**Follow-me cargo cart with a railed deck**

**Who needs it**
- Equipment dealers who sell and rent to warehouses, nurseries and works yards. Their customers walk all day with crates and want both hands free.
- Dealers do the repairs themselves, with hand tools. That includes changing the battery.

**What it does**
- Follows the person who carries our radio handset (130 × 50 × 35 mm), or is driven by the handset's thumb stick. The handset is stowed on the cart.
- 400 carts a year.

**Load and size**
- Payload 100 kg, strapped at mid-deck, its centre up to 250 mm above the deck.
- A 600 × 400 mm crate fits inside the rails.
- Rails at least 120 mm high, taking a 300 N push outward at the top.
- Deck no higher than 500 mm.
- At most 700 mm wide and 950 mm long, everything included.
- Turns round in a 1.6 m aisle.
- At most 40 kg empty, so that two people can lift it into a van.

**Duty**
- 1.4 m/s on the level.
- Ramps of 10 degrees with full load, up and down.
- Door sills of 10 mm at a crawl.
- An eight-hour shift on one charge, moving half the time.
- Paved yards and halls, in rain and spray.

**Safety**
- An emergency stop within reach at either end, which works without software.
- Holds on a ramp without power.
- Stops for people and objects in its path.
- Can be pushed by hand with a flat battery.

**Cost**
- Factory cost under €2,500; tooling under €60,000 in all.

**Our shop and suppliers**
- In house: machining, grinding, sheet, tube and wood work, welding, assembly. Outside: castings, forgings, extrusions, mouldings, rubber, springs, gears, composites, circuit boards, coating.

## Design

## What the ramp, the sill and the aisle ask

I size for 140 kg: the payload plus the heaviest cart allowed.

- **Ramp:** 140 × 9.81 × sin 10° = 238 N, plus about 27 N of rolling drag at 2 %. On two wheels of 158 mm radius that is 21 N m each.
- **Sill:** about half the weight, 690 N, meets the sill on the front wheels. The push needed depends on their diameter.
- **Uneven floor:** nose down on a gentle ramp, one front wheel may carry 900 N alone, about two thirds of the total.
- **Rails:** 300 N at the top.

## Steering and deck position

| Option | At the brief's limits | Result |
|---|---|---|
| Steered front wheels, 473 mm wheelbase, 35° lock | turning circle about 2.3 m | misses 1.6 m |
| Four driven wheels, skid steering | turns on the spot, but needs four drives and scrubs its tyres | too dear |
| **Two driven rear wheels, two casters** | 1.37 m circle, even with a caster pointing outward | chosen |
| Deck between the wheels | 541 mm over the rails + 2 × 128 mm of wheel and gearbox = 797 mm | misses 700 mm |
| **Deck above the wheels** | top at 430 mm | chosen |
| Worm gearbox, about 60 % efficient | 21 / (32.1 × 0.6) = 1.09 N m from the motor | too much for 250 W |
| **Two spur stages, about 90 %** | 0.73 N m | chosen |

The deck is 795 × 550 mm. Its rails leave 738 × 491 mm clear for the crate.

## A drive that holds, and lets go

A brushed 24 V, 250 W motor at 3,000 rpm gives 0.80 N m. The gears, 12:77 and 14:70, make 32.1:1. After gear losses I rate each wheel at 22 N m continuously, at 1.55 m/s.

At the 44 N m peak the last gear pair carries 44 / 0.04375 = 1,006 N. That is only about 175 MPa at the tooth root, but roughly 1,050 MPa of contact pressure on the flanks, so the gears are case-hardened.

The motors lie across the cart, 88 mm ahead of the axle, each with its brake and encoder on the tail. The two sealed tail caps end 36 mm apart. Each spring-applied brake holds 1 N m × 32.1 = 32 N m at the wheel without power; the ramp asks 19.

For pushing, the wheel hub runs on a plain bush round a steel sleeve keyed to the shaft. Two 8 mm pins lock hub to sleeve. A red knob draws them out by 6 mm, and ball plungers hold it in either place. Each pin takes 44 / 0.042 = 1,050 N, or 21 MPa in shear.

## Casters for the sill

The controller limits forward torque to 33 N m a wheel, which is 418 N of push. A 100 mm caster would need about 515 N at a 10 mm sill and would stall. A 184 mm one needs 350 N.

With 55 mm of trail, the stem at the lower bearing sees 900 N × 55 mm + 418 N × 118 mm = 99 N m. At 15 mm diameter that is 300 MPa of bending. Mild steel would yield, so the stem is tempered 42CrMo4. Two 6202 bearings stand 67 mm apart.

The same 900 N is 92 kg on one tyre. A foam-filled tyre of this size, rated for 60 kg, would be 32 kg short. The tyres are therefore solid rubber, rated for 150 kg, which is more than the whole loaded cart. Each weighs 0.93 kg, 0.5 kg more than a foam-filled one.

## A flat box with skirts

Battery and boards lie in a box 86 mm deep, its floor 203 mm up. The motors hang below it between two side plates that run down as skirts. A 6 mm plate behind each 3 mm side plate carries motor and gearbox.

The mass limit decides the metal. A 3 mm aluminium deck pan weighs 4.3 kg; in 2 mm steel it would be 8.4 kg. The tooling budget decides the process: a large moulded shell would eat most of it, while folded sheet needs no dedicated mould.

Four short posts carry the deck on two 30 mm square tubes. With all 1,000 N at midspan, each tube sees 500 × 523 / 4 = 65 N m, or 33 MPa.

## Pieces and how they are made

| Pieces | Material | Process, and what it asks |
|---|---|---|
| Chassis sheets, deck pan, lid, covers, pocket | aluminium 5052-H32, 2, 3 and 6 mm | laser and brake; inside radius one thickness |
| Posts, cross members, deck beams and ribs | aluminium 6061-T6 | sawn and drilled; loose holes where welding pulls |
| Rails | mild steel S235 tube, 25 × 1.2 mm | bent to 50 mm radius |
| Gear case, cover, rim | aluminium A356 | gravity die cast with 2° draft, then machined |
| Forks | aluminium A356, heat treated | investment cast; bores machined |
| Gears and layshaft | 16MnCr5 | turned, hobbed, hardened, ground |
| Output shaft, caster stem, clutch pins | 42CrMo4 | turned; the shaft's seats ground |
| Wheel hub, clutch plate, caster sockets | aluminium 6061-T6 | turned |
| Brake cap, caster hub halves | PA6-GF30 | moulded, rounded inside corners |
| Knob | ASA | moulded over a steel nut |
| Drive sleeve | steel C45 | turned, keyway broached |
| Caster spacers, sleeves and bushes | free-cutting steel 11SMnPb30 | turned |
| Controller and driver boards | FR4 | etched and assembled outside |

Motors, brakes, encoders, tyres, bearings, battery, contactor, switches and sensors are bought.

## Power, stops and leads

The pack is 24 V, 20 Ah: 480 Wh. Rolling takes 27 N × 1.5 m/s = 41 W, about 59 W from the battery. Brakes, contactor and electronics add some 26 W. Moving half the time, the cart averages about 45 W, or 360 Wh a shift.

A stop button sits in each end of the deck. Its first contact drops contactor and brakes; its second cuts the gate drivers. Either path works without software.

A laser scanner on the nose looks ahead under the deck, and an ultrasonic sensor watches each side. Radio modules sit outside the metal at both ends.

No cable crosses a moving joint. Motor and brake leads pass split entries in the floor, because their plugs are already on. Lid and nose cover close on sponge seals, and the floor has drains.

## Building and opening it

1. Weld the chassis, bore the caster sockets, then coat it.
2. Fit motors, then gearboxes built on the bench, then wheels and casters.
3. Fit sensors, boards and battery; close the lid.
4. Bolt on the deck from below: the rear posts through plugged floor holes, the front ones through the nose opening.
5. Close the nose with the cover that carries the braking resistors.

## Against the brief

| Target | Verdict |
|---|---|
| 100 kg payload, 600 × 400 mm crate | crate met: 738 × 491 mm clear; load met in the deck tubes, 33 of about 110 MPa beside a weld, and in the caster tyres, 92 of 150 kg; caster hubs and forks to be worked out |
| Rails 120 mm high, 300 N | height met: 139.5 mm; long rail met: about 106 of 235 MPa; corner plates to be worked out for a push over one foot, 300 N × 127 mm = 38 N m |
| Deck under 500 mm | met: 430 mm |
| 700 × 950 mm | length met: 859 mm over the stop buttons; width met driving straight: 638 mm with both knobs out; missed with both casters turned outward: 802 mm; each swivel must come in by at least (802 − 700) / 2 = 51 mm, and the nose and sideways tipping be worked out again |
| 1.6 m aisle | met: 1.37 m |
| 40 kg | missed with the added brakes: 39.1 kg for the drawn pieces and about 1.3 kg for the brakes make 40.4 kg, before leads and coating |
| 1.4 m/s | met: 1.55 m/s |
| 10° up | to be tested: 21 of 22 N m, on guessed drag and gear losses; if the motors overheat, the speed leaves room for a tenth more gear ratio |
| 10° down | missed nose first: limited to 6° at 0.5 m/s; steeper ramps are taken backward, at a speed still to be worked out |
| 10 mm sill | met on a dry floor: 350 of 418 N; wet, to be tested: the tyres need a grip of 350 / 690 = 0.51, or the casters must grow |
| Eight-hour shift | to be tested: 360 of 480 Wh, without the added brakes' draw |
| Rain and spray | to be tested, with scanner, key switch and buzzer ordered sealed |
| Stops at both ends, without software | circuit met: two contacts a button; reach not shown: 406 mm up, where ISO 13850 advises at least 600, so the buttons must be raised |
| Holding without power | brake torque met; nose down at 10° the tyres may slide |
| Stopping for obstacles | missed below the scanner's beam, 317 mm up: nose and tail need low sensors; the rest to be tested |
| Pushing by hand | met as drawn, about 27 N on the level; to be tested with the added brakes held off by their lever |
| Handset stowed | met: pocket on the rear wall, 133 × 38 mm inside |
| Following the handset | to be tested, with people and crates in between |
| Battery change with hand tools | met, but slow |
| Other repairs with hand tools | met for whole motors, gearboxes and wheels, which unscrew; pressed bearings to be tried with a puller |
| Factory cost and tooling | not costed: pieces, bought units and the seven casting and moulding tools must be priced for 400 carts a year |

The weak spots are my own trades:

- **Short wheelbase under a high load.** Nose down at 10°, the load's centre moves 120 mm forward and leaves only a fifth of its weight on the braked tyres. Both casters need brakes too, for slowing and, by spring, for holding without power, each worked by a rod down through its stem, so that no lead crosses the swivel. Their torque must be worked out so that the cart neither slides on a wet ramp nor tips over its nose; stem, mass and battery draw follow from it.
- **No brake with both knobs out.** They are pulled on level ground only. With a knob out, a spring brake must grip the drive wheel itself and, like those on the casters, let go only while the pusher holds a lever; its torque and the room beside the rim have to be worked out.
- **The deck covers the battery.** It comes off by four screws, two of them behind the nose cover, the stop buttons' lead has to be freed, and the sealant under the post feet renewed.
- **Braking heat.** Backing down 10° at 1.4 m/s gives up to (238 − 27) × 1.4 = 295 W for resistors rated 200 W together. A safe speed must be worked out, then long descents with a full battery must be tested.
- **Caster hubs and forks.** Braking nose down at 10° may load one caster harder than 900 N. The tyre can bear it; hub and fork must be worked out together with the brakes, and may have to be new.
- **Weight.** The drawn pieces leave 0.9 kg for leads, board parts, grease, coating, low sensors, mounts for the raised stop buttons and four added brakes. At the motor brakes' 0.33 kg each, those four alone take 1.3 kg. Deck, rails and chassis must be worked out again to save the difference.

The model that follows doesn't yet have the added brakes, the low sensors, the raised stop buttons, the weight saved or the swivels set further in. All five hold up its release: the first three because someone could be hurt, weight and swivels because of your limits of 40 kg and 700 mm.

design.py (build123d, millimetres) builds the pieces and their assembly, and ends with product, the parts list, where each made piece names the folder of its shop programs. Its other words: bodies: what moves as one, the first standing still; joins: how the copies of a body hold; joints: a tree, each at 0 in the pose drawn; stops: copies that meet at the end of a range; couples: gears, screws, belts and cables; followers: pushed along until they touch; rolls: how it runs on the floor; cables: drawn only; order: each copy with the way it comes from, and how far; show: about six seconds of the product at work; along: threaded on before the wire is fixed; carries: the load of its use; yearly: how many are made in a year; spec: the ratings, loads, sizes and flows of such a product; drives: what moves each axis; tools: tool points with their payload; tolerances: datums, sizes and fits that matter, by piece. Part 1 of 4:

FILE: design.py
"""Follow-me cargo cart for 100 kg: two driven rear wheels, two casters, a railed deck. x = 0 is the drive axle, +x the front."""
import math

from build123d import *


# ---------------------------------------------------------------- stock and standard holes
SHEET, SIDE_T, PLATE_T = 2, 3, 6
BEND_R = SHEET  # inside radius
TUBE_WALL = 2
CLEAR = {3: 3.4, 4: 4.5, 5: 5.5, 8: 9}  # ISO 273 medium
LOOSE = {5: 5.8, 6: 7, 8: 10}  # ISO 273 coarse, where welded pieces meet
PITCH = {3: 0.5, 4: 0.7, 5: 0.8, 6: 1, 8: 1.25, 12: 1.75}
CLINCH = {4: (5.4, 7.9, 2), 5: (6.4, 8.7, 2), 6: (8.7, 11, 4)}  # self-clinching nuts: shank, body, height
STANDOFF = {3: (4.2, 10), 4: (7.1, 4)}  # self-clinching standoffs: shank, length
HOLE_PLUG = (24, 8.7, 1.2, 6, 0.4)  # head, depth, wall, fingers, barb
GROMMET_HOLE, GROMMET_D, GROMMET_FLANGE, GROMMET_BORE = 16, 21, 2, 4.5  # the hole passes a four-way XH plug
GASKET_T, GASKET_SQUEEZED = 1, 0.85  # flat rubber
BEARING = {"608": (8, 22, 7), "6000": (10, 26, 8), "6002": (15, 32, 9), "6004": (20, 42, 12), "6202": (15, 35, 11)}  # ISO 15: bore, outside, width
WASHER = {6: (6.4, 12, 1.6), 8: (8.4, 16, 1.6), 12: (13, 30, 6)}  # ISO 7089; the M12 is a heavy one, DIN 7349
LEAD_IN, EASE = 0.5, 0.3  # chamfers; the smaller where a shoulder is narrow
EDGE_BREAK = 0.3  # on cut sheet that a hand meets
TIGHT, TIGHT_IN_NYLON = 0.02, 0.08  # press fits
END_PLAY = 0.2  # keeps each pair of bearings from being clamped through its balls
SEAT_FIT, SLIDING_SEAT_FIT, JOURNAL_FIT = -0.01, 0.01, 0.005  # K7 or H7 round a bearing, k5 in it
SIDES = (-1, 1)  # right, left

# ---------------------------------------------------------------- cable gland M12 x 1.5, as sold
CABLE_GLAND_D = 12  # entry thread, major diameter
CABLE_GLAND_TL = 8  # length of the entry thread, from the hexagon
CABLE_GLAND_RING = 1  # sealing ring under the hexagon, squeezed
CABLE_GLAND_S = 15  # spanner size of body and dome nut
CABLE_GLAND_H = 21  # height above the panel, tightened
CABLE_GLAND_HEX = 5.0  # top of the body's hexagon above the panel
CABLE_GLAND_NECK = 12.4  # neck inside the dome nut
CABLE_GLAND_SEAL = 9.8  # outside of the seal
CABLE_GLAND_CMAX = 7  # thickest cable
CABLE_GLAND_NS = 18  # spanner size of the locknut
CABLE_GLAND_NT = 5  # thickness of the locknut
CABLE_GLAND_PANEL = 2  # panel between sealing ring and locknut, as drawn
GLAND_HOLE = 12.2

# ---------------------------------------------------------------- axes
AXLE_Z = 158
SWIVEL_X, SWIVEL_Y = 473, 254
TRAIL = 55
CASTER_D, CASTER_W = 184, 50

# ---------------------------------------------------------------- chassis
REAR_X, WAIST_X, FRONT_X = -132, 355, 566
WAIST_Y, NOSE_Y = 185, 288
NOSE_SIDE_X = (381, 531)
FRONT_Y = 224
FLOOR_Z, TOP_Z, SKIRT_Z = 203, 289, 100
SKIRT_REAR_X, SKIRT_X = -116, (-78, 229)
SLANT = 45  # of the skirt's front edge and of the vents
VENTS, VENT_PITCH, VENT_W, VENT_RISE = 8, 15.5, 5.5, 59
VENT_X, VENT_Z = 292, 197  # upper end of the foremost vent
LID_X = (96, 388)
LID_SCREW_IN, LID_SCREW_Y = 8, 70
HATCH_IN, HATCH_Y, HATCH_R = 20, 166, 6  # opening under the lid
HATCH_L = LID_X[1] - LID_X[0] - 2 * HATCH_IN
SEAL_ROOM = STANDOFF[4][1] - SHEET  # standoffs hold lid and nose cover this far off
LID_Z, NOSE_COVER_Z = TOP_Z + SEAL_ROOM, FLOOR_Z - SEAL_ROOM - SHEET
LID_SEAL, LID_FRAME_H, LID_FRAME_PLAY = (8, 3), 13, 2  # sponge strip and the stiffening frame inside it
NOSE_COVER_X, NOSE_COVER_Y, NOSE_SCREW_Y = (358, 564), 196, 52  # closes a hand hole in the floor and is sealed like the lid
FLOOR_DRAIN_D, FLOOR_DRAIN_X, FLOOR_DRAIN_Y = 5, (-120, 345), 170
MEMBER = 40  # square tube under the posts
COPE = 10  # from the swivel axis to the front member's end
ACCESS_D = 20  # plugged holes for the driver under the post screws
AXLE_TUBE, AXLE_TUBE_Z, DRAIN_D = 30, 123, 4
MOTOR_PLATE_X, MOTOR_PLATE_Z, MOTOR_PLATE_CUT = (-50, 135), 103, 12
MOTOR_HEAD_HOLE = 11  # the heads of the motor screws lie sunk in the side plate
SOCKET_D, SOCKET_PROUD, SOCKET_BORE = 44, 2, 30
SONAR_X, SONAR_Z, SONAR_OVAL, SONAR_SCREWS = 424, 267, (33, 19), 60
SCANNER_X, SCANNER_D, SCANNER_BASE, SCANNER_H = 522, 76, 15, 42
SCANNER_SCREW_PITCH, SCANNER_THREAD = 36, 8
POD_W, POD_OUT, POD_H, POD_Z = 64, 30, 46, 276
POD_WINDOW, POD_WINDOW_X = (9, 30, 1.5), 9
POD_SCREW_Y, POD_SCREW_DROP = 22, 10
PANEL_Y, PANEL_Z, PANEL = -108, 244, (136, 62)  # switch panel in the rear wall
PANEL_CUT, PANEL_SCREWS = (104, 40), (120, 44)
KEY_AT, BUZZER_AT, CHARGE_AT = 34, 0, -34  # along the panel
HANDSET, POCKET_Y, POCKET_Z, POCKET_H, POCKET_PLAY = (130, 50, 35), 108, 205, 36, 1.5  # the handset rides in a pocket on the rear wall
SWITCH_HOLE, CHARGE_HOLE = 22.3, 16.2  # IEC 60947-5-1 D22; GX16
ENTRY_AT, ENTRY, ENTRY_WINDOW, ENTRY_SCREW_PITCH = (-40, 70), (32, 68, 10), (22, 40), 54  # split cable entries under the floor; the window passes an XT60 plug
ENTRY_WAYS = {"motor": (10, 8), "tail": (-10, 5)}  # place along the entry and size of each cable
SCANNER_GROMMET = (436, 0)
STOP_GROMMET = (-90, -115)

# ---------------------------------------------------------------- deck, rails and posts
DECK_REAR, DECK_L, DECK_W, DECK_Z, DECK_EDGE = -182, 795, 550, 430, 39
DECK_X = DECK_REAR + DECK_L / 2
DECK_T, CORNER_GAP = 3, 0.2
DECK_BEND = 2 * DECK_T  # outside radius of the square edge
STOP_Y, STOP_Z = -100, 406  # a stop button in each end of the deck
BEAM, RIBS = 30, 4  # square tube under the deck
CORNER_PLATE_L = 50
RAIL_D, RAIL_WALL, RAIL_H, RAIL_BEND = 25, 1.2, 127, 50
LONG_RAIL_IN, LONG_RAIL_Y = 39, 258
END_RAIL_IN, END_RAIL_Y = 16, 233
PLUG_L, PLUG_IN = 15, 4  # set back in the tube for the weld
POST, POST_X, POST_Y = 30, (-56, 467), 163
FOOT_L, FOOT_H, FOOT_HEEL = 60, 15, 18
HEAD_ARM, HEAD_EDGE = 34, 13  # post head: its two screws and the metal round them
RIVET_HOLE, RIVET_HEAD, RIVET_L = 11, 13, 17  # countersunk M8 rivet nut
BEAM_Z = DECK_Z - DECK_T - BEAM
POST_L = BEAM_Z - PLATE_T - TOP_Z - FOOT_H
BEAM_L = DECK_L - 2 * DECK_BEND

# ---------------------------------------------------------------- gearbox: z runs outward from the skirt's face
FAST_M, MOTOR_TEETH, LAY_GEAR_TEETH = 0.8, 12, 77
SLOW_M, LAY_TEETH, OUTPUT_TEETH = 1.25, 14, 70
SHIFT, BACKLASH = 0.3, 0.06
LAY_X = SLOW_M * (LAY_TEETH + OUTPUT_TEETH) / 2
MOTOR_X = LAY_X + FAST_M * (MOTOR_TEETH + LAY_GEAR_TEETH) / 2
CASE_R, CASE_NOSE_R, CASE_WALL, CASE_H = 52, 44, 5, 25
DRAFT, CAST_R = 2, 1.5
LUG_D = 12
HIGH_LUGS = [(-9, 53), (-9, -53), (-54, 0)]
LOW_LUGS = [(62, 49), (62, -49), (MOTOR_X + 46, 0)]
DOWELS, DOWEL_D, DOWEL_HOLE, DOWEL_L, DOWEL_IN = [(25, 52), (25, -52)], 4, 4.03, 12, 7
LUG_THREAD = 14
MOUNT_X, MOUNT_Y, MOUNT_WEB = 38, 37, (42.5, 8)  # screws through cover and case; webs tie the front bosses to the wall
JACKS = [(96, 45), (96, -45)]  # threads that push the cover off
SEAT_Z, SEAT_WALL, SEAT_SHOULDER, SEAT_RELIEF = 4, 5, 3, 1  # inner bearings
COVER_T, DOME_R, DOME_H, DOME_WALL, HIGH_LUG_H = 5, 18, 20, 4, 20
OUTER_SEAT_Z = CASE_H + DOME_H - DOME_WALL
SEAL_D, SEAL_W, SEAL_GAP, LIP_T, LIP_D = 35, 7, 1, 2, 24  # DIN 3760 20 x 35 x 7
SEAL_LEAD = 30  # angle of the lead-in to its bore
SEAL_TRACK_D = 19.96  # 20 h11, so that the bearing slides over it
SEAL_Z = OUTER_SEAT_Z + BEARING["6004"][2] + SEAL_GAP
LAY_GEAR_Z, LAY_GEAR_W, LAY_SEAT_D, LAY_PINION_W = 14, 10, 12, 16
GEAR_W, GEAR_SEAT_D, GEAR_HUB_D, GEAR_HOLE_D, GEAR_HOLE_PCD = 14, 22, 26, 18, 54  # output gear
GEAR_TIGHT = 0.04  # H6/s5: the fit alone carries the peak torque, so the key takes no reversals
NECK_D, COLLAR_D, COLLAR_W = 19, 27, 3  # output shaft
CONE_Z, CONE = 63, 20  # seat of the drive sleeve, and DIN 3760 lead-in for the lip of the seal
WHEEL_SEAT_D, WHEEL_SEAT_Z, WHEEL_SEAT_L, SHAFT_END_Z, SHAFT_THREAD_L = 17, 64, 28, 113.5, 19.5
KEYS = {"brake": (2, 8, 1.2, 1), "lay": (4, 10, 2.5, 1.8), "wheel": (5, 22, 3, 2.3), "gear": (6, 14, 3.5, 2.8)}  # DIN 6885 A: width, length, depth in shaft and hub
KEY_Z = {"lay": LAY_GEAR_Z + 4.5, "gear": CASE_H + 8, "wheel": WHEEL_SEAT_Z + 15}

# ---------------------------------------------------------------- motor, brake and encoder
MOTOR_D, MOTOR_L, MOTOR_BELL, MOTOR_SPIGOT_D, MOTOR_SHAFT_D, MOTOR_SCREW_PITCH = 84, 105, 18, 26, 8, 70
MOTOR_Z = -SIDE_T - PLATE_T
TAIL_Z = MOTOR_Z - MOTOR_L
MOTOR_FLANGE_T, TAIL_THREAD = 8, 10
BRAKE_D, BRAKE_L, BRAKE_PCD, BRAKE_DISC_D, BRAKE_DISC, BRAKE_HUB_D, BRAKE_HUB_L = 56, 29, 48, 40, 5, 14, 10
ENCODER_D, ENCODER_L, ENCODER_HUB_D, ENCODER_SCREWS = 36, 10, 12, 27
CAP_D, CAP_L, CAP_WALL, CAP_FLANGE, CAP_PCD, CAP_DRAFT = 66, 52, 2, 2.5, 75, 1
CAP_PAD_ANGLE, CAP_PAD_R, CAP_GLAND_Z = 45, 6, 39  # flat for the gland; its flanks run into the round wall
CAP_FILLET = CAP_WALL / 2  # in the inside corners

# ---------------------------------------------------------------- drive wheel
TYRE_D, TYRE_W, TYRE_BLOCKS = 2 * AXLE_Z, 57, 72
BEAD_D = 203  # ISO 5775 bead seat of 12 1/2 x 2 1/4
TYRE_BORE = 198.5  # air pressure holds the beads on their seats; drawn as an interference
RIM_D, RIM_W, RIM_RING, RIM_BORE_D = 217, 44, 4.5, 186
RIM_FLANGE, RIM_FLARE, RIM_WELL_D = 5.5, 2, 196
WHEEL_Z = 76
SPOKES, SPOKE_DEPTH, SPOKE_ANGLE, RIM_HUB_D = 5, 14, 111, 92
SPOKE_ARM = [(40, 3.5), (73, 3.5), (102.5, 27), (98.5, 38), (68, 9.5), (40, 9.5)]  # along and across a pair of arms
VALVE_D, VALVE_HOLE = 8, 8.5
HUB_D, HUB_T, HUB_PCD, HUB_SCREWS, HUB_SCREW_ANGLE = 80, 8, 66, 4, 15
HUB_SLEEVE_D, HUB_RECESS_D, HUB_LIP_D = 54, 31, 25.4
HUB_FACE_Z = WHEEL_Z + RIM_W / 2 + HUB_T
KNOB_D, KNOB_LOBES, KNOB_H, KNOB_WALL, KNOB_RINGS = 67, 7, 13, 2.4, (7, 15, 23)
KNOB_BOSS_D, KNOB_BOSS_Z, KNOB_NUT_Z = 26, 1, 4  # round the moulded-in nut
KNOB_FILLET = KNOB_WALL / 2  # under the top, at skirt and boss

# ---------------------------------------------------------------- freewheel clutch: the red knob, pulled out, draws two pins from the drive sleeve
BUSH = (25, 28, 20)  # ISO 3547: bore, outside, length
SLEEVE_D, SLEEVE_FLANGE_D, SLEEVE_FLANGE_T, SLEEVE_HOLES, SLEEVE_HOLE_D = 24.97, 56, 6, 6, 8.1
PIN_PCD, PIN_HEAD_D, PIN_STEM_D, PIN_PLAY, PIN_HEAD_L, PIN_END_L = 42, 8, 6, 0.05, 17, 10
PIN_SLOT_W, PIN_SLOT_DEPTH = 0.6, 1.4  # screwdriver slot of an M4 headless screw, ISO 2342
CLUTCH_BITE, CLUTCH_TRAVEL = 5, 6
CLUTCH_D, CLUTCH_T, CUP_D, CUP_BORE, CUP_H, CUP_TOP, KNOB_STUD_L, KNOB_THREAD_L = 52, 4, 30, 24, 10, 2, 9, 6.3
PLUNGER_D, PLUNGER_L, PLUNGER_BALL, PLUNGER_STROKE, PLUNGER_GAP, DETENT_DEPTH = 5, 12, 3, 0.9, 0.1, 0.6
HUB_Z = WHEEL_SEAT_Z + SLEEVE_FLANGE_T + END_PLAY / 2
PIN_Z = WHEEL_SEAT_Z + SLEEVE_FLANGE_T - CLUTCH_BITE
DETENT_Z = HUB_FACE_Z - HUB_T / 2
KNOB_Z = HUB_FACE_Z + CUP_H - KNOB_BOSS_Z

# ---------------------------------------------------------------- caster: heights above its axle
FORK_W, FORK_GAP, FORK_H, CROWN_T, FORK_EYE, FORK_SHOULDER = 76, 58, 107, 18, 15, 12
FORK_BACK = [(-FORK_EYE, 0), (-2, 56), (31, FORK_H)]
FORK_BROW, FORK_CHIN = (78, FORK_H), (78, 74)
FORK_THROAT = [(50, 59), (26, 35), (FORK_EYE, 0)]
FORK_POCKETS = [[(13, 64), (34, 91), (70, 91), (70, 78), (43, 64)], [(-5, 19), (9, 19), (16, 37), (29, 55), (7, 55)]]
FORK_POCKET_DEPTH, FORK_ARCH_R = 2, 6
FORK_RIB, FORK_RIB_AT = (9, 2.5), (4, 24)
TYRE_GAP = 7  # under the crown
AXLE_D, AXLE_HOLE, AXLE_BOLT_L, AXLE_THREAD_L = 8, 8.2, 90, 22
AXLE_BUSH_HOLE, AXLE_BUSH_PROUD = 12.1, 1  # the bush floats in the far cheek, so the bolt does not spring the fork
STEM_D, STEM_END_D, STEM_HEAD_D, STEM_HEAD_T, STEM_THREAD_L = 15, 12, 24, 3, 18
STEM_SPACER_D, STEM_SPACER_BORE, STEM_COLLAR_BORE, STEM_SPACER_L, STEM_SLEEVE_L = 20, 15.2, 12.2, 6, 56
FORK_TOP_Z = CASTER_D / 2 + FORK_H
SWIVEL_BEARING_Z = (FORK_TOP_Z + STEM_SPACER_L, FORK_TOP_Z + STEM_SPACER_L + BEARING["6202"][2] + STEM_SLEEVE_L)
STEM_NUT_Z = SWIVEL_BEARING_Z[1] + BEARING["6202"][2] + STEM_SPACER_L
STEM_L = STEM_NUT_Z + 16 - FORK_TOP_Z + CROWN_T
STEM_SHOULDER = STEM_NUT_Z - STEM_SPACER_L - 0.5 - FORK_TOP_Z + CROWN_T
HALF_D, HALF_W, HALF_BARREL_D, HALF_WALL, HALF_BOSS_D, HALF_BOSS_H, HALF_BORE = 106, 20, 88, 3, 28, 22, 19.5
HALF_SPOKES, HALF_SPOKE, HALF_SPOKE_H, HALF_RIB, HALF_BOLT_R, HALF_ANGLE = 3, [(10, 7), (40, 14.5)], 15, 2.4, 30, 85
HALF_RING_R = 49
HALF_FILLET, HALF_RIB_FILLET = HALF_WALL / 2, HALF_RIB / 2  # under the flange, and at the roots of the ribs
HALF_COLLAR_BORE = 12.6  # keeps the axle sleeve in line for the bolt
CASTER_BLOCKS = 56
AXLE_SPACER_D = 12

# ---------------------------------------------------------------- battery and electrics
INSIDE_Z = FLOOR_Z + SHEET
BATTERY, BATTERY_X = (180, 145, 70), 210
BATTERY_PLUG, BATTERY_PLUG_AT = (22, 12, 11), (70, 55)  # XT90 in the right side of the pack
TRAY_W, TRAY_LIP = 130, 22
STRAP_W, STRAP_PLAY, STRAP_FOOT, STRAP_SCREW_Y = 50, 0.5, 24, 89
PAD, PAD_SQUEEZED = (26, 120, 8), 5.5
BOARD_T, BOARD_R, BOARD_HOLE, BOARD_HOLE_IN = 1.6, 2, 3.2, 4.5
BOARD_Z = FLOOR_Z + STANDOFF[3][1]
CONTROLLER, CONTROLLER_X = (60, 150), 336
DRIVER, DRIVER_AT, DRIVER_MIDDLE_X = (150, 64), (195, 131), 19
DRIVER_FUSE_X, DRIVER_FUSE_PEG = 48, 2.4  # locates the holder of its ATO fuse
FUSE, FUSE_AT, FUSE_SCREWS = (50, 26, 20), (322, -132), 62  # its front screw and nut stand clear of the nose cover
BLADE_FUSE = (6, 19, 12)  # the 5 A way of the fuse holder
CONTACTOR, CONTACTOR_AT, CONTACTOR_SCREWS = (44, 44, 46), (325, 132), 56
RESISTOR, RESISTOR_AT, RESISTOR_SCREWS = (40, 135, 20), (515, 90), 152
FOOT_T, STUDS, STUD_H = 3, 28, 10  # flanges and studs of fuse holder and contactor
CLIP = (16, 16, 8)  # holds the stop cable under each deck rib
CONTROLLER_PLUGS = {"right driver": (-23, -53), "right tail": (-23, -30), "rear antenna": (-23, -13.5), "stop": (-23, 0.5), "key": (-23, 13), "left tail": (-23, 30), "left driver": (-23, 53),
                    "supply": (23, -56), "right sonar": (23, -38), "buzzer": (23, -25), "front antenna": (23, -12), "scanner": (23, 12), "charger": (23, 25), "left sonar": (23, 38), "contactor": (23, 56)}
DRIVER_PLUGS = {"motor": (-68, 0), "supply": (68, 0), "signal": (0, 27), "resistor": (58, -24)}

ON_FLOOR = (Align.CENTER, Align.CENTER, Align.MIN)
HANGING = (Align.CENTER, Align.CENTER, Align.MAX)


# ================================================================ shared sketches and patterns
def polar(d, count, start=0):
    return [(d / 2 * math.cos(math.radians(start + 360 * k / count)), d / 2 * math.sin(math.radians(start + 360 * k / count))) for k in range(count)]


def corners(length, width, x=0, y=0):
    return [(x + i * length / 2, y + j * width / 2) for i in SIDES for j in SIDES]


def pair(x, y):
    return [(x, s * y) for s in SIDES]


def circles(*groups):
    """Holes for a sketch: each group is a diameter and its places."""
    with BuildSketch() as holes:
        for d, places in groups:
            with Locations(*places):
                Circle(d / 2)
    return holes.sketch


def folded(points, thickness=SHEET):
    """Section of bent sheet along its middle line; the inside radius is one thickness."""
    with BuildSketch() as section:
        with BuildLine():
            FilletPolyline(*points, radius=1.5 * thickness)
        trace(line_width=thickness)
    return section.sketch


def half_section(points):
    """Half section (radius, z) of a round piece."""
    with BuildSketch(Plane.XZ) as section:
        with BuildLine():
            Polyline(*points, close=True)
        make_face()
    return section.sketch


def ring_line(r, z):
    """Section of a fine groove moulded into a face."""
    return half_section([(r - 0.6, z), (r, z - 0.4), (r + 0.6, z)])


def square_tube(size, plane):
    with BuildSketch(plane) as section:
        Rectangle(size, size)
        Rectangle(size - 2 * TUBE_WALL, size - 2 * TUBE_WALL, mode=Mode.SUBTRACT)
    return section.sketch


def pear(r, far, far_r, z):
    """Two circles, at the origin and at x = far, and their tangents."""
    c = (r - far_r) / far
    s = math.sqrt(1 - c * c)
    a, b = (r * c, r * s), (far + far_r * c, far_r * s)
    with BuildSketch(Plane.XY.offset(z)) as outline:
        with BuildLine():
            ThreePointArc(a, (-r, 0), (a[0], -a[1]))
            Line((a[0], -a[1]), (b[0], -b[1]))
            ThreePointArc((b[0], -b[1]), (far + far_r, 0), b)
            Line(b, a)
        make_face()
    return outline.sketch


def involute_gear(module, teeth, shift, z):
    """20 degree involute teeth; one points along +x."""
    pitch, alpha = module * teeth / 2, math.radians(20)
    base, tip, root = pitch * math.cos(alpha), pitch + module * (1 + shift), pitch - module * (1.25 - shift)
    involute = lambda a: math.tan(a) - a
    thick = module * (math.pi / 2 + 2 * shift * math.tan(alpha)) - BACKLASH
    half = lambda r: thick / (2 * pitch) + involute(alpha) - involute(math.acos(min(base / r, 1)))
    at = lambda r, a: (r * math.cos(a), r * math.sin(a))
    start, step = max(base, root), 2 * math.pi / teeth
    radii = (start, start + 0.4 * (tip - start), tip)
    with BuildSketch(Plane.XY.offset(z)) as gear:
        with BuildLine():
            for a in (k * step for k in range(teeth)):
                for way in SIDES:
                    ThreePointArc(*(at(r, a + way * half(r)) for r in radii))
                    if root < start:
                        Line(at(root, a + way * half(root)), at(start, a + way * half(start)))
                Line(at(tip, a - half(tip)), at(tip, a + half(tip)))
                Line(at(root, a + half(root)), at(root, a + step - half(root)))
        make_face()
    return gear.sketch


def tip_d(module, teeth, shift):
    return module * (teeth + 2 + 2 * shift)


def key_seat(key, shaft_d, z):
    """Floor of a keyway on the +x side of a shaft along z."""
    width, length, depth, _ = KEYS[key]
    with BuildSketch(Plane.YZ.offset(shaft_d / 2 - depth)) as seat:
        with Locations((0, z)):
            SlotOverall(length, width, rotation=90)
    return seat.sketch


def hub_keyway(key, bore):
    width, _, _, depth = KEYS[key]
    with BuildSketch() as way:
        Rectangle(bore / 2 + depth, width, align=(Align.MIN, Align.CENTER))
    return way.sketch


def stepped(steps, z, coned=None):
    """Half section of a shaft from z through (diameter, end) steps, with a lead-in at both ends and a cone after the step that ends at coned."""
    points = [(0, z), (steps[0][0] / 2 - LEAD_IN, z), (steps[0][0] / 2, z + LEAD_IN)]
    for (d, end), (next_d, _) in zip(steps, steps[1:]):
        points += [(d / 2, end), (next_d / 2, end + cone_length(d, next_d) * (end == coned))]
    d, end = steps[-1]
    return points + [(d / 2, end - LEAD_IN), (d / 2 - LEAD_IN, end), (0, end)]


def cone_length(large_d, small_d):
    return (large_d - small_d) / 2 / math.tan(math.radians(CONE))


BRAKE_SCREWS, CAP_SCREWS = polar(BRAKE_PCD, 3), polar(CAP_PCD, 4, 45)
ENCODER_HOLES = polar(ENCODER_SCREWS, 2)
LID_SCREWS = [p for x in (LID_X[0] + LID_SCREW_IN, LID_X[1] - LID_SCREW_IN) for p in pair(x, LID_SCREW_Y)]
POSTS = [p for x in POST_X for p in pair(x, POST_Y)]
SWIVELS = pair(SWIVEL_X, SWIVEL_Y)
SCANNER_SCREWS = corners(SCANNER_SCREW_PITCH, SCANNER_SCREW_PITCH, SCANNER_X)
GROMMETS = [SCANNER_GROMMET, STOP_GROMMET]
NOSE_COVER, NOSE_MIDDLE = (NOSE_COVER_X[1] - NOSE_COVER_X[0], 2 * NOSE_COVER_Y), sum(NOSE_COVER_X) / 2
HAND_HOLE = [v - 2 * HATCH_IN for v in NOSE_COVER]
NOSE_COVER_SCREWS = [p for y in (NOSE_SCREW_Y, NOSE_COVER_Y - LID_SCREW_IN) for p in corners(NOSE_COVER[0] - 2 * LID_SCREW_IN, 2 * y, NOSE_MIDDLE)] + pair(NOSE_MIDDLE, NOSE_COVER_Y - LID_SCREW_IN)
ENTRY_SCREWS = [(x, y + s * ENTRY_SCREW_PITCH / 2) for x, y in pair(*ENTRY_AT) for s in SIDES]
RESISTOR_HOLES = [(x, y + s * RESISTOR_SCREWS / 2) for x, y in pair(*RESISTOR_AT) for s in SIDES]
POD_SCREWS = [(s * POD_SCREW_Y, POD_Z - POD_SCREW_DROP) for s in SIDES]
POD_LEAD = (0, POD_Z - POD_SCREW_DROP)
PANEL_NUTS = corners(*PANEL_SCREWS, PANEL_Y, PANEL_Z)
SONAR_HOLES = [(SONAR_X + s * SONAR_SCREWS / 2, SONAR_Z) for s in SIDES]
MOTOR_SCREWS = corners(MOTOR_SCREW_PITCH, MOTOR_SCREW_PITCH, MOTOR_X)
MOUNTS = corners(2 * MOUNT_X, 2 * MOUNT_Y)
STRAP_SCREWS = pair(BATTERY_X, STRAP_SCREW_Y)
POWER_SCREWS = [(x + s * pitch / 2, y) for (x, y), pitch in ((FUSE_AT, FUSE_SCREWS), (CONTACTOR_AT, CONTACTOR_SCREWS)) for s in SIDES]
CONTROLLER_HOLES = corners(*(v - 2 * BOARD_HOLE_IN for v in CONTROLLER)) + [(0, 0)]
DRIVER_HOLES = corners(*(v - 2 * BOARD_HOLE_IN for v in DRIVER)) + pair(DRIVER_MIDDLE_X, DRIVER[1] / 2 - BOARD_HOLE_IN)
STANDOFFS = [(CONTROLLER_X + x, y) for x, y in CONTROLLER_HOLES] + [(u + x, v + y) for u, v in pair(*DRIVER_AT) for x, y in DRIVER_HOLES]
LONG_RAIL_SPAN, END_RAIL_SPAN = DECK_L - 2 * LONG_RAIL_IN, 2 * END_RAIL_Y
RAIL_FEET = corners(LONG_RAIL_SPAN, 2 * LONG_RAIL_Y) + corners(DECK_L - 2 * END_RAIL_IN, END_RAIL_SPAN)
BEAM_NUTS = [POST_X[0] + HEAD_ARM, POST_X[1] - HEAD_ARM]
RIB_X = [POST_X[0] + (POST_X[1] - POST_X[0]) * k / (RIBS - 1) for k in range(RIBS)]
RIB_L = 2 * POST_Y - BEAM
NOSE_HALF = [(WAIST_X - SHEET / 2, WAIST_Y + 0.3), *((x, NOSE_Y - SHEET / 2) for x in NOSE_SIDE_X), (FRONT_X - SHEET / 2, FRONT_Y)]
NOSE_LINE = [(x, -y) for x, y in NOSE_HALF] + NOSE_HALF[::-1]


# ================================================================ chassis
def chassis_plan(rear_x):
    """The room between the side plates and inside the nose wall."""
    half = NOSE_HALF[:0:-1] + [(WAIST_X, WAIST_Y), (WAIST_X, WAIST_Y - SIDE_T), (rear_x, WAIST_Y - SIDE_T)]
    with BuildSketch() as plan:
        Polygon(*half, *((x, -y) for x, y in half[::-1]), align=None)
        add(folded(NOSE_LINE), mode=Mode.SUBTRACT)
    return plan.sketch.faces().sort_by(SortBy.AREA)[-1]


def top_plan(rear_x):
    with BuildSketch() as plan:
        add(chassis_plan(rear_x))
        with Locations((sum(LID_X) / 2, 0)):
            RectangleRounded(HATCH_L, 2 * HATCH_Y, HATCH_R, mode=Mode.SUBTRACT)
        add(circles((STANDOFF[4][0], LID_SCREWS), (LOOSE[8], POSTS), (SOCKET_D + 0.3, SWIVELS), (CLEAR[3], SCANNER_SCREWS), (GROMMET_HOLE, GROMMETS)), mode=Mode.SUBTRACT)
    return plan.sketch


def pod_holes():
    return circles((CLINCH[4][0], POD_SCREWS), (GROMMET_HOLE, [POD_LEAD]))


def rear_wall_holes():
    with BuildSketch() as holes:
        add([pod_holes(), circles((CLINCH[4][0], PANEL_NUTS))])
        with Locations((PANEL_Y, PANEL_Z)):
            RectangleRounded(*PANEL_CUT, 4)
    return holes.sketch


def sonar_holes():
    with BuildSketch() as holes:
        add(circles((CLEAR[4], SONAR_HOLES)))
        with Locations((SONAR_X, SONAR_Z)):
            SlotOverall(*(v + 1 for v in SONAR_OVAL))
    return holes.sketch


def make_top_plate():
    """Top of the chassis, with the rear wall folded down from it."""
    flat_x = REAR_X + SHEET + BEND_R
    with BuildPart() as plate:
        with BuildSketch(Plane.XY.offset(TOP_Z)):
            add(top_plan(flat_x))
        extrude(amount=-SHEET)
        with BuildSketch(Plane.XZ):
            add(folded([(flat_x + 1, TOP_Z - SHEET / 2), (REAR_X + SHEET / 2, TOP_Z - SHEET / 2), (REAR_X + SHEET / 2, FLOOR_Z)]))
        extrude(amount=WAIST_Y - SIDE_T, both=True)
        chamfer(plate.edges().group_by(Axis.Z)[0].sort_by(Axis.X)[0], EDGE_BREAK)
        with BuildSketch(Plane.YZ.offset(REAR_X)):
            add(rear_wall_holes())
        extrude(amount=SHEET, mode=Mode.SUBTRACT)
    return plate.part


def make_floor():
    with BuildPart() as floor:
        with BuildSketch():
            add(chassis_plan(REAR_X + SHEET))
            with Locations((NOSE_MIDDLE, 0)):
                RectangleRounded(*HAND_HOLE, HATCH_R, mode=Mode.SUBTRACT)
            with Locations(*pair(*ENTRY_AT)):
                RectangleRounded(*ENTRY_WINDOW, 3, mode=Mode.SUBTRACT)
            add(circles((ACCESS_D, POSTS[:2]), (SOCKET_D + 0.3, SWIVELS), (FLOOR_DRAIN_D, [p for x in FLOOR_DRAIN_X for p in pair(x, FLOOR_DRAIN_Y)]), (STANDOFF[3][0], STANDOFFS),
                        (STANDOFF[4][0], NOSE_COVER_SCREWS), (CLINCH[4][0], POWER_SCREWS + ENTRY_SCREWS), (CLINCH[5][0], STRAP_SCREWS)), mode=Mode.SUBTRACT)
        extrude(amount=SHEET)
    return floor.part


def make_nose_cover():
    """Screwed under the floor; it is the heat sink of the braking resistors."""
    with BuildPart() as cover:
        with BuildSketch():
            with Locations((NOSE_MIDDLE, 0)):
                RectangleRounded(*NOSE_COVER, 6)
                Circle(FLOOR_DRAIN_D / 2, mode=Mode.SUBTRACT)
            add(circles((CLEAR[4], NOSE_COVER_SCREWS), (CLINCH[4][0], RESISTOR_HOLES)), mode=Mode.SUBTRACT)
        extrude(amount=SHEET)
    return cover.part


def make_nose_wall():
    with BuildPart() as wall:
        with BuildSketch(Plane.XY.offset(FLOOR_Z)):
            add(folded(NOSE_LINE))
        extrude(amount=TOP_Z - FLOOR_Z, dir=(0, 0, 1))
        outside = wall.faces().sort_by(Axis.X)[-1]
        chamfer(outside.edges().filter_by(Axis.Y), EDGE_BREAK)  # runs on round the bends
        with BuildSketch(Plane.XZ):
            add(sonar_holes())
        extrude(amount=NOSE_Y, both=True, mode=Mode.SUBTRACT)
        with BuildSketch(Plane.YZ.offset(FRONT_X)):
            add(pod_holes())
        extrude(amount=-SHEET, mode=Mode.SUBTRACT)
    return wall.part


def gearbox_holes(mount_d, motor_screw_d):
    """Holes for gearbox and motor, about the axle."""
    return circles((mount_d, MOUNTS), (motor_screw_d, MOTOR_SCREWS), (MOTOR_SPIGOT_D + 1, [(MOTOR_X, 0)]))


def make_side_plate():
    """Side of the chassis with its vented skirt, lying flat, the axle at the origin."""
    floor, top, skirt = FLOOR_Z - AXLE_Z, TOP_Z - AXLE_Z, SKIRT_Z - AXLE_Z
    run = 1 / math.tan(math.radians(SLANT))
    with BuildPart() as plate:
        with BuildSketch() as outline:
            Polygon((REAR_X, top), (REAR_X, floor), (SKIRT_REAR_X, floor), (SKIRT_X[0], skirt), (SKIRT_X[1], skirt), (SKIRT_X[1] + (floor - skirt) * run, floor), (WAIST_X, floor), (WAIST_X, top), align=None)
            fillet(outline.vertices().group_by(Axis.Y)[0] + outline.vertices().group_by(Axis.Y)[-1].sort_by(Axis.X)[:1], SHEET + BEND_R)
            with Locations(*((VENT_X - k * VENT_PITCH - VENT_RISE * run / 2, VENT_Z - AXLE_Z - VENT_RISE / 2) for k in range(VENTS))):
                SlotCenterToCenter(VENT_RISE * math.hypot(1, run), VENT_W, rotation=SLANT, mode=Mode.SUBTRACT)
            add(gearbox_holes(LOOSE[6], MOTOR_HEAD_HOLE), mode=Mode.SUBTRACT)
        extrude(amount=SIDE_T)
    return plate.part


def make_motor_plate():
    (rear, front), top, bottom = MOTOR_PLATE_X, FLOOR_Z - AXLE_Z, MOTOR_PLATE_Z - AXLE_Z
    with BuildPart() as plate:
        with BuildSketch():
            Polygon((rear, top), (rear, bottom), (front - MOTOR_PLATE_CUT, bottom), (front, bottom + MOTOR_PLATE_CUT), (front, top), align=None)
            add(gearbox_holes(CLINCH[6][0], LOOSE[5]), mode=Mode.SUBTRACT)
        extrude(amount=PLATE_T)
    return plate.part


def make_axle_tube():
    with BuildPart() as tube:
        extrude(square_tube(AXLE_TUBE, Plane.XZ), amount=WAIST_Y + MOTOR_Z, both=True)
        Cylinder(DRAIN_D / 2, AXLE_TUBE, align=HANGING, mode=Mode.SUBTRACT)  # vents the tube while it is welded shut
    return tube.part


def cross_member(half_length, screw_x):
    """Tube under a pair of posts: screw holes above, holes for the driver below."""
    with BuildPart() as tube:
        extrude(square_tube(MEMBER, Plane.XZ), amount=half_length, both=True)
        for d, way in ((LOOSE[8], 1), (ACCESS_D, -1)):
            extrude(circles((d, pair(screw_x, POST_Y))), amount=way * MEMBER, mode=Mode.SUBTRACT)
    return tube.part


def make_rear_member():
    return cross_member(WAIST_Y - SIDE_T, 0)


def make_front_member():
    with BuildPart() as tube:
        add(cross_member(SWIVEL_Y - COPE, POST_X[1] - SWIVEL_X))
        with Locations(*pair(0, SWIVEL_Y)):  # coped to the caster sockets
            Cylinder(SOCKET_D / 2, MEMBER, mode=Mode.SUBTRACT)
    return tube.part


SOCKET_Z = FLOOR_Z - SOCKET_PROUD
SOCKET_L = TOP_Z + SOCKET_PROUD - SOCKET_Z
SOCKET_SHOULDERS = (SWIVEL_BEARING_Z[0] + BEARING["6202"][2] - SOCKET_Z, SWIVEL_BEARING_Z[1] - END_PLAY - SOCKET_Z)


def make_caster_socket():
    seat, (low, high) = (BEARING["6202"][1] + SEAT_FIT) / 2, SOCKET_SHOULDERS
    with BuildPart() as socket:
        revolve(half_section([(seat + LEAD_IN, 0), (SOCKET_D / 2, 0), (SOCKET_D / 2, SOCKET_L), (seat + LEAD_IN, SOCKET_L), (seat, SOCKET_L - LEAD_IN), (seat, high),
                              (SOCKET_BORE / 2, high), (SOCKET_BORE / 2, low), (seat, low), (seat, LEAD_IN)]), Axis.Z)
    return socket.part


def make_lid():
    """Four screws draw it onto standoffs, which squeezes its seal by a third."""
    with BuildPart() as lid:
        with BuildSketch():
            with Locations((sum(LID_X) / 2, 0)):
                RectangleRounded(LID_X[1] - LID_X[0], 2 * WAIST_Y, 2)
            add(circles((CLEAR[4], LID_SCREWS)), mode=Mode.SUBTRACT)
        extrude(amount=SHEET)
    return lid.part


LID_FRAME_X, LID_FRAME_Y = (v - LID_FRAME_PLAY - SHEET / 2 for v in (HATCH_L / 2, HATCH_Y))
LID_FRAME_LINE = [(-CORNER_GAP, -LID_FRAME_Y), (-LID_FRAME_X, -LID_FRAME_Y), (-LID_FRAME_X, LID_FRAME_Y), (-CORNER_GAP, LID_FRAME_Y)]


def make_lid_frame():
    """Two of these, welded under the lid, carry the screws' pull out to its sides"""
    with BuildPart() as frame:
        extrude(folded(LID_FRAME_LINE), amount=LID_FRAME_H, dir=(0, 0, 1))
    return frame.part


def make_switch_panel():
    with BuildPart() as panel:
        with BuildSketch():
            RectangleRounded(*PANEL, 4)
            add(circles((CLEAR[4], corners(*PANEL_SCREWS)), (SWITCH_HOLE, [(-KEY_AT, 0), (-BUZZER_AT, 0)]), (CHARGE_HOLE, [(-CHARGE_AT, 0)])), mode=Mode.SUBTRACT)
        extrude(amount=SHEET)
    return panel.part


def make_panel_gasket():
    with BuildPart() as gasket:
        with BuildSketch():
            RectangleRounded(*PANEL, 4)
            RectangleRounded(*PANEL_CUT, 4, mode=Mode.SUBTRACT)
            add(circles((CLEAR[4], corners(*PANEL_SCREWS))), mode=Mode.SUBTRACT)
        extrude(amount=GASKET_T)
    return gasket.part


POCKET_HALF, POCKET_DEEP = HANDSET[0] / 2 + POCKET_PLAY, HANDSET[2] + 2 * POCKET_PLAY  # inside


def make_handset_pocket():
    """Two ends and a floor folded from its face; y is up, and the rear wall closes it at z = 0."""
    x, z, corner = POCKET_HALF + SHEET / 2, POCKET_DEEP + SHEET / 2, SHEET + BEND_R
    with BuildPart() as pocket:
        with BuildSketch(Plane.XZ.offset(-corner)):
            add(folded([(-x, 0), (-x, z), (x, z), (x, 0)]))
        extrude(amount=POCKET_H - corner, dir=(0, 1, 0))
        with BuildSketch(Plane.YZ):
            add(folded([(POCKET_H, z), (SHEET / 2, z), (SHEET / 2, 0)]))
        extrude(amount=POCKET_HALF - BEND_R, both=True)
    return pocket.part


TRAY_LINE = [(s * (BATTERY[0] + SHEET + 1) / 2, z) for s, z in ((-1, TRAY_LIP), (-1, SHEET / 2), (1, SHEET / 2), (1, TRAY_LIP))]
STRAP_H = SHEET + BATTERY[2] + PAD_SQUEEZED
STRAP_Y = BATTERY[1] / 2 + STRAP_PLAY + SHEET / 2
STRAP_HALF = [(STRAP_Y + STRAP_FOOT, SHEET / 2), (STRAP_Y, SHEET / 2), (STRAP_Y, STRAP_H + SHEET / 2)]
STRAP_LINE = [(-y, z) for y, z in STRAP_HALF] + STRAP_HALF[::-1]


def make_battery_tray():
    with BuildPart() as tray:
        with BuildSketch(Plane.XZ):
            add(folded(TRAY_LINE))
        extrude(amount=TRAY_W / 2, both=True)
    return tray.part


def make_battery_strap():
    with BuildPart() as strap:
        with BuildSketch(Plane.YZ):
            add(folded(STRAP_LINE))
        extrude(amount=STRAP_W / 2, both=True)
        extrude(circles((CLEAR[5], pair(0, STRAP_SCREW_Y))), amount=SHEET, mode=Mode.SUBTRACT)
    return strap.part


def make_battery_pad():
    with BuildPart() as pad:
        with BuildSketch():
            RectangleRounded(*PAD[:2], 3)
        extrude(amount=PAD[2])
    return pad.part


# ================================================================ posts, deck and rails
def make_post():
    with BuildPart() as post:
        extrude(square_tube(POST, Plane.XY), amount=POST_L)
    return post.part


def make_post_foot():
    with BuildPart() as foot:
        with Locations((FOOT_L / 2 - FOOT_HEEL, 0)):
            Box(FOOT_L, POST, FOOT_H, align=ON_FLOOR)
        Hole(8 / 2)  # M8
    return foot.part


def make_post_head():
    """One arm goes under the deck's beam, the other under its rib."""
    back, arm = POST / 2 + 4, HEAD_ARM + HEAD_EDGE
    with BuildPart() as head:
        with BuildSketch() as outline:
            Polygon((-back, -back), (arm, -back), (arm, HEAD_EDGE), (HEAD_EDGE, arm), (-back, arm), align=None)
            fillet(outline.vertices(), 4)
            add(circles((LOOSE[8], [(HEAD_ARM, 0), (0, HEAD_ARM)])), mode=Mode.SUBTRACT)
        extrude(amount=PLATE_T)
    return head.part


def make_deck_pan():
    """Top at z = 0. The long edges close the corners over the short ones."""
    section = lambda size: folded([(s * (size - DECK_T) / 2, z) for s, z in ((-1, -DECK_EDGE), (-1, -DECK_T / 2), (1, -DECK_T / 2), (1, -DECK_EDGE))], DECK_T)
    with BuildPart() as pan:
        with BuildSketch(Plane.YZ):
            add(section(DECK_W))
        extrude(amount=DECK_L / 2 - DECK_BEND, both=True)
        with BuildSketch(Plane.XZ):
            add(section(DECK_L))
        extrude(amount=DECK_W / 2 - DECK_BEND, both=True)
        with Locations(*((0, s * (DECK_W - DECK_T) / 2, -DECK_BEND) for s in SIDES)):
            Box(DECK_L, DECK_T, DECK_EDGE - DECK_BEND, align=HANGING)
        with Locations(*((s * (DECK_L - DECK_T) / 2, 0, -DECK_BEND) for s in SIDES)):
            Box(DECK_T, DECK_W - 2 * (DECK_T + CORNER_GAP), DECK_EDGE - DECK_BEND, align=HANGING)
        extrude(circles((CLEAR[8], RAIL_FEET)), amount=-DECK_T, mode=Mode.SUBTRACT)
        with Locations((0, STOP_Y, STOP_Z - DECK_Z)):
            Cylinder(SWITCH_HOLE / 2, DECK_L, rotation=(0, 90, 0), mode=Mode.SUBTRACT)
    return pan.part


def deck_tube(length, nuts):
    """Square tube along x, countersunk underneath for rivet nuts."""
    with BuildPart() as tube:
        extrude(square_tube(BEAM, Plane.YZ), amount=length / 2, both=True)
        with Locations(*(Location((x, 0, -BEAM / 2), (180, 0, 0)) for x in nuts)):
            CounterSinkHole(RIVET_HOLE / 2, RIVET_HEAD / 2, BEAM / 2, 90)
    return tube.part


def make_deck_beam():
    return deck_tube(BEAM_L, [x - DECK_X for x in BEAM_NUTS])


def make_deck_rib():
    return deck_tube(RIB_L, [s * (POST_Y - HEAD_ARM) for s in SIDES])


def make_corner_plate():
    """Stiffens the deck under two rail feet; the origin is the deck's corner."""
    with BuildPart() as plate:
        with BuildSketch():
            with Locations((DECK_BEND, DECK_BEND)):
                RectangleRounded(CORNER_PLATE_L, DECK_W / 2 - POST_Y - BEAM / 2 - DECK_BEND, 2, align=(Align.MIN, Align.MIN))
            add(circles((CLEAR[8], [(LONG_RAIL_IN, DECK_W / 2 - LONG_RAIL_Y), (END_RAIL_IN, DECK_W / 2 - END_RAIL_Y)])), mode=Mode.SUBTRACT)
        extrude(amount=PLATE_T)
    return plate.part


def hoop(span):
    with BuildPart() as rail:
        with BuildLine(Plane.XZ):
            FilletPolyline((-span / 2, 0), (-span / 2, RAIL_H), (span / 2, RAIL_H), (span / 2, 0), radius=RAIL_BEND)
        with BuildSketch():
            with Locations((-span / 2, 0)):
                Circle(RAIL_D / 2)
                Circle(RAIL_D / 2 - RAIL_WALL, mode=Mode.SUBTRACT)
        sweep()
    return rail.part


def make_long_rail():
    return hoop(LONG_RAIL_SPAN)


def make_end_rail():
    return hoop(END_RAIL_SPAN)


PLUG_D = RAIL_D - 2 * RAIL_WALL - 0.2


def make_rail_plug():
    with BuildPart() as plug:
        Cylinder(PLUG_D / 2, PLUG_L, align=ON_FLOOR)
        chamfer(plug.edges().filter_by(GeomType.CIRCLE).sort_by(Axis.Z)[-1], LEAD_IN)
        Hole(8 / 2)  # M8
    return plug.part


# ================================================================ gearbox
INNER_SEATS = [((0, 0), "6002"), ((LAY_X, 0), "6000")]
OUTER_SEATS = [((0, 0), "6004"), ((LAY_X, 0), "6000")]
COVER_END_Z = SEAL_Z + SEAL_W + LIP_T


def drafted_bosses(d, places, z, height):
    with BuildPart() as bosses:
        with Locations(*((x, y, z) for x, y in places)):
            Cone(d / 2 + height * math.tan(math.radians(DRAFT)), d / 2, height, align=ON_FLOOR)
    return bosses.part


def cast_pocket(outline, depth):
    """A drafted hollow from its mouth, rounded at the floor."""
    with BuildPart() as pocket:
        extrude(outline, amount=depth, taper=DRAFT)
        fillet(pocket.faces().sort_by(Axis.Z)[-1 if depth > 0 else 0].edges(), CAST_R)
    return pocket.part


def bearing_pocket(name, play=0, relief=SEAT_RELIEF):
    """Sliding seat with its mouth at z = 0, and a relief under the inner ring."""
    _, d, w = BEARING[name]
    r, depth = (d + SLIDING_SEAT_FIT) / 2, w + play
    floor = [(r - SEAT_SHOULDER, -depth), (r - SEAT_SHOULDER, -depth - relief)] if relief else []
    with BuildPart() as pocket:
        revolve(half_section([(0, 0), (r + LEAD_IN, 0), (r, -LEAD_IN), (r, -depth), *floor, (0, -depth - relief)]), Axis.Z)
    return pocket.part


def case_casting(stock=0):
    """The gear case before its holes; stock stands on the faces that are milled."""
    grow = stock * math.tan(math.radians(DRAFT))
    with BuildPart() as case:
        extrude(pear(CASE_R + grow, MOTOR_X, CASE_NOSE_R + grow, -stock), amount=CASE_H + 2 * stock, taper=DRAFT)
        add(drafted_bosses(LUG_D - 1 - 2 * grow, HIGH_LUGS + LOW_LUGS + DOWELS + JACKS, -stock, CASE_H + 2 * stock))
        add(drafted_bosses(LUG_D - 2 * grow, pair(-MOUNT_X, MOUNT_Y), -stock, CASE_H + 2 * stock))
        add(cast_pocket(pear(CASE_R - CASE_WALL + grow, MOTOR_X, CASE_NOSE_R - CASE_WALL + grow, CASE_H + stock), CASE_WALL - CASE_H - stock), mode=Mode.SUBTRACT)
        for y, d in ((MOUNT_Y, LUG_D), MOUNT_WEB):
            add(drafted_bosses(d - 2 * grow, pair(MOUNT_X, y), 0, CASE_H + stock))
        for at, name in INNER_SEATS:
            add(drafted_bosses(BEARING[name][1] + 2 * SEAT_WALL, [at], CASE_WALL, SEAT_Z + BEARING[name][2] - CASE_WALL))
    return case.part


def make_gear_case():
    with BuildPart() as case:
        add(case_casting())
        for (x, y), name in INNER_SEATS:
            with Locations((x, y, SEAT_Z + BEARING[name][2])):
                add(bearing_pocket(name, END_PLAY), mode=Mode.SUBTRACT)
        for d, places, depth in ((MOTOR_SPIGOT_D, [(MOTOR_X, 0)], CASE_WALL), (LOOSE[6], MOUNTS, CASE_H)):
            extrude(circles((d, places)), amount=depth, mode=Mode.SUBTRACT)
        for d, places, depth in ((5, HIGH_LUGS + LOW_LUGS, LUG_THREAD), (DOWEL_D - TIGHT, DOWELS, DOWEL_IN + 2)):
            with BuildSketch(Plane.XY.offset(CASE_H)):
                add(circles((d, places)))
            extrude(amount=-depth, mode=Mode.SUBTRACT)
    return case.part

def cover_casting(stock=0):
    """The gear cover before its holes; stock stands on the joint face."""
    grow, z = stock * math.tan(math.radians(DRAFT)), CASE_H - stock
    with BuildPart() as cover:
        extrude(pear(CASE_R + grow, MOTOR_X, CASE_NOSE_R + grow, z), amount=COVER_T + stock, taper=DRAFT)
        extrude(pear(CASE_R - 0.5, LAY_X, DOME_R + 2, CASE_H + COVER_T), amount=DOME_H - COVER_T, taper=DRAFT)
        add(drafted_bosses(LUG_D, HIGH_LUGS + MOUNTS, z, HIGH_LUG_H + stock))
        add(drafted_bosses(LUG_D, LOW_LUGS + DOWELS + JACKS, z, COVER_T + stock))
        for (at, name), top in zip(OUTER_SEATS, (COVER_END_Z, OUTER_SEAT_Z + BEARING["6000"][2] + SEAT_Z)):
            add(drafted_bosses(BEARING[name][1] + 2 * DOME_WALL, [at], CASE_H + DOME_H, top - CASE_H - DOME_H))
        add(cast_pocket(pear(CASE_R - CASE_WALL + grow, LAY_X, DOME_R - 2 + grow, z), OUTER_SEAT_Z - z), mode=Mode.SUBTRACT)
    return cover.part


def make_gear_cover():
    seat, mouth = SEAL_D / 2, SEAL_Z - SEAL_GAP
    with BuildPart() as cover:
        add(cover_casting())
        for ((x, y), name), relief in zip(OUTER_SEATS, (0, SEAT_RELIEF)):
            with Locations(Location((x, y, OUTER_SEAT_Z), (180, 0, 0))):
                add(bearing_pocket(name, relief=relief), mode=Mode.SUBTRACT)
        revolve(half_section([(0, mouth), (seat + SEAL_GAP * math.tan(math.radians(SEAL_LEAD)), mouth), (seat, SEAL_Z), (seat, SEAL_Z + SEAL_W), (0, SEAL_Z + SEAL_W)]), Axis.Z, mode=Mode.SUBTRACT)
        extrude(circles((LIP_D, [(0, 0)]), (CLEAR[5], HIGH_LUGS + LOW_LUGS), (LOOSE[6], MOUNTS), (DOWEL_HOLE, DOWELS), (5, JACKS)), amount=COVER_END_Z, mode=Mode.SUBTRACT)
    return cover.part


JOURNAL = {name: bore + JOURNAL_FIT for name, (bore, _, _) in BEARING.items()}
OUTPUT_STEPS = [(JOURNAL["6002"], SEAT_Z + BEARING["6002"][2]), (NECK_D, CASE_H - COLLAR_W), (COLLAR_D, CASE_H), (GEAR_SEAT_D + GEAR_TIGHT, OUTER_SEAT_Z - 0.2),
                (JOURNAL["6004"], SEAL_Z), (SEAL_TRACK_D, CONE_Z), (WHEEL_SEAT_D - 0.02, WHEEL_SEAT_Z + WHEEL_SEAT_L - 1), (12, SHAFT_END_Z)]
OUTPUT_SECTION = stepped(OUTPUT_STEPS, SEAT_Z, CONE_Z)
LAY_PINION_Z = LAY_GEAR_Z + LAY_GEAR_W
LAY_STEPS = [(JOURNAL["6000"], SEAT_Z + BEARING["6000"][2]), (LAY_SEAT_D + TIGHT, LAY_PINION_Z), (LAY_SEAT_D, OUTER_SEAT_Z), (JOURNAL["6000"], OUTER_SEAT_Z + BEARING["6000"][2])]


def make_output_shaft():
    with BuildPart() as shaft:
        revolve(half_section(OUTPUT_SECTION), Axis.Z)
        for key, d in (("gear", GEAR_SEAT_D), ("wheel", WHEEL_SEAT_D)):
            extrude(key_seat(key, d, KEY_Z[key]), amount=KEYS[key][0], mode=Mode.SUBTRACT)
    return shaft.part


def make_layshaft():
    with BuildPart() as shaft:
        revolve(half_section(stepped(LAY_STEPS, SEAT_Z)), Axis.Z)
        extrude(involute_gear(SLOW_M, LAY_TEETH, SHIFT, LAY_PINION_Z), amount=LAY_PINION_W, dir=(0, 0, 1))
        extrude(key_seat("lay", LAY_SEAT_D, KEY_Z["lay"]), amount=KEYS["lay"][0], mode=Mode.SUBTRACT)
    return shaft.part


def make_lay_gear():
    with BuildPart() as gear:
        extrude(involute_gear(FAST_M, LAY_GEAR_TEETH, -SHIFT, 0), amount=LAY_GEAR_W, dir=(0, 0, 1))
        with Locations((0, 0, LAY_GEAR_W)):
            CounterSinkHole(LAY_SEAT_D / 2, LAY_SEAT_D / 2 + LEAD_IN, counter_sink_angle=90)
        extrude(hub_keyway("lay", LAY_SEAT_D), amount=LAY_GEAR_W, mode=Mode.SUBTRACT)
    return gear.part


GEAR_L = OUTER_SEAT_Z - CASE_H
GEAR_HOLES = polar(GEAR_HOLE_PCD, 6, 30)


def make_output_gear():
    with BuildPart() as gear:
        extrude(involute_gear(SLOW_M, OUTPUT_TEETH, -SHIFT, 0), amount=GEAR_W, dir=(0, 0, 1))
        Cylinder(GEAR_HUB_D / 2, GEAR_L, align=ON_FLOOR)
        extrude(circles((GEAR_HOLE_D, GEAR_HOLES)), amount=GEAR_W, mode=Mode.SUBTRACT)
        with Locations(Rotation(180, 0, 0)):
            CounterSinkHole(GEAR_SEAT_D / 2, GEAR_SEAT_D / 2 + LEAD_IN, counter_sink_angle=90)
        extrude(hub_keyway("gear", GEAR_SEAT_D), amount=GEAR_L, mode=Mode.SUBTRACT)
    return gear.part


CAP_GLAND = Location((0, -CAP_D / 2, 0), (-CAP_DRAFT, 0, 0)) * Location((0, 0, CAP_GLAND_Z), (90, 0, 0))


def cap_cup(inset):
    """Outside of the brake cap, or its hollow one wall further in: round, with a flat toward -y."""
    r, flank = CAP_D / 2 - inset, math.radians(CAP_PAD_ANGLE)
    x, y, flat = r * math.sin(flank), -r * math.cos(flank), r * math.tan(flank / 2)
    with BuildPart() as cup:
        with BuildSketch():
            with BuildLine():
                FilletPolyline((-x, y), (-flat, -r), (flat, -r), (x, y), radius=CAP_PAD_R - inset)
                ThreePointArc((x, y), (0, r), (-x, y))
            make_face()
        extrude(amount=CAP_L - inset, taper=CAP_DRAFT)
        fillet(cup.faces().sort_by(Axis.Z)[-1].edges(), CAP_FILLET + CAP_WALL - inset)
    return cup.part


def cap_moulding():
    with BuildPart() as cap:
        add(cap_cup(0))
        Cylinder(MOTOR_D / 2, CAP_FLANGE, align=ON_FLOOR)
        fillet(cap.faces().filter_by(Plane.XY).sort_by(Axis.Z)[1].inner_wires()[0].edges(), CAP_FILLET)
        add(cap_cup(CAP_WALL), mode=Mode.SUBTRACT)
        extrude(circles((CLEAR[4], CAP_SCREWS)), amount=CAP_FLANGE, mode=Mode.SUBTRACT)
    return cap.part


def make_brake_cap():
    """Seals brake and encoder in; its flange lies on z = 0, and their lead leaves by a gland."""
    with BuildPart() as cap:
        add(cap_moulding())
        with Locations(CAP_GLAND):
            Hole(GLAND_HOLE / 2, 2 * CAP_WALL)
    return cap.part


def make_cap_gasket():
    with BuildPart() as gasket:
        with BuildSketch():
            Circle(MOTOR_D / 2)
            add(circles((CAP_D - 2 * CAP_WALL, [(0, 0)]), (CLEAR[4], CAP_SCREWS)), mode=Mode.SUBTRACT)
        extrude(amount=GASKET_T)
    return gasket.part
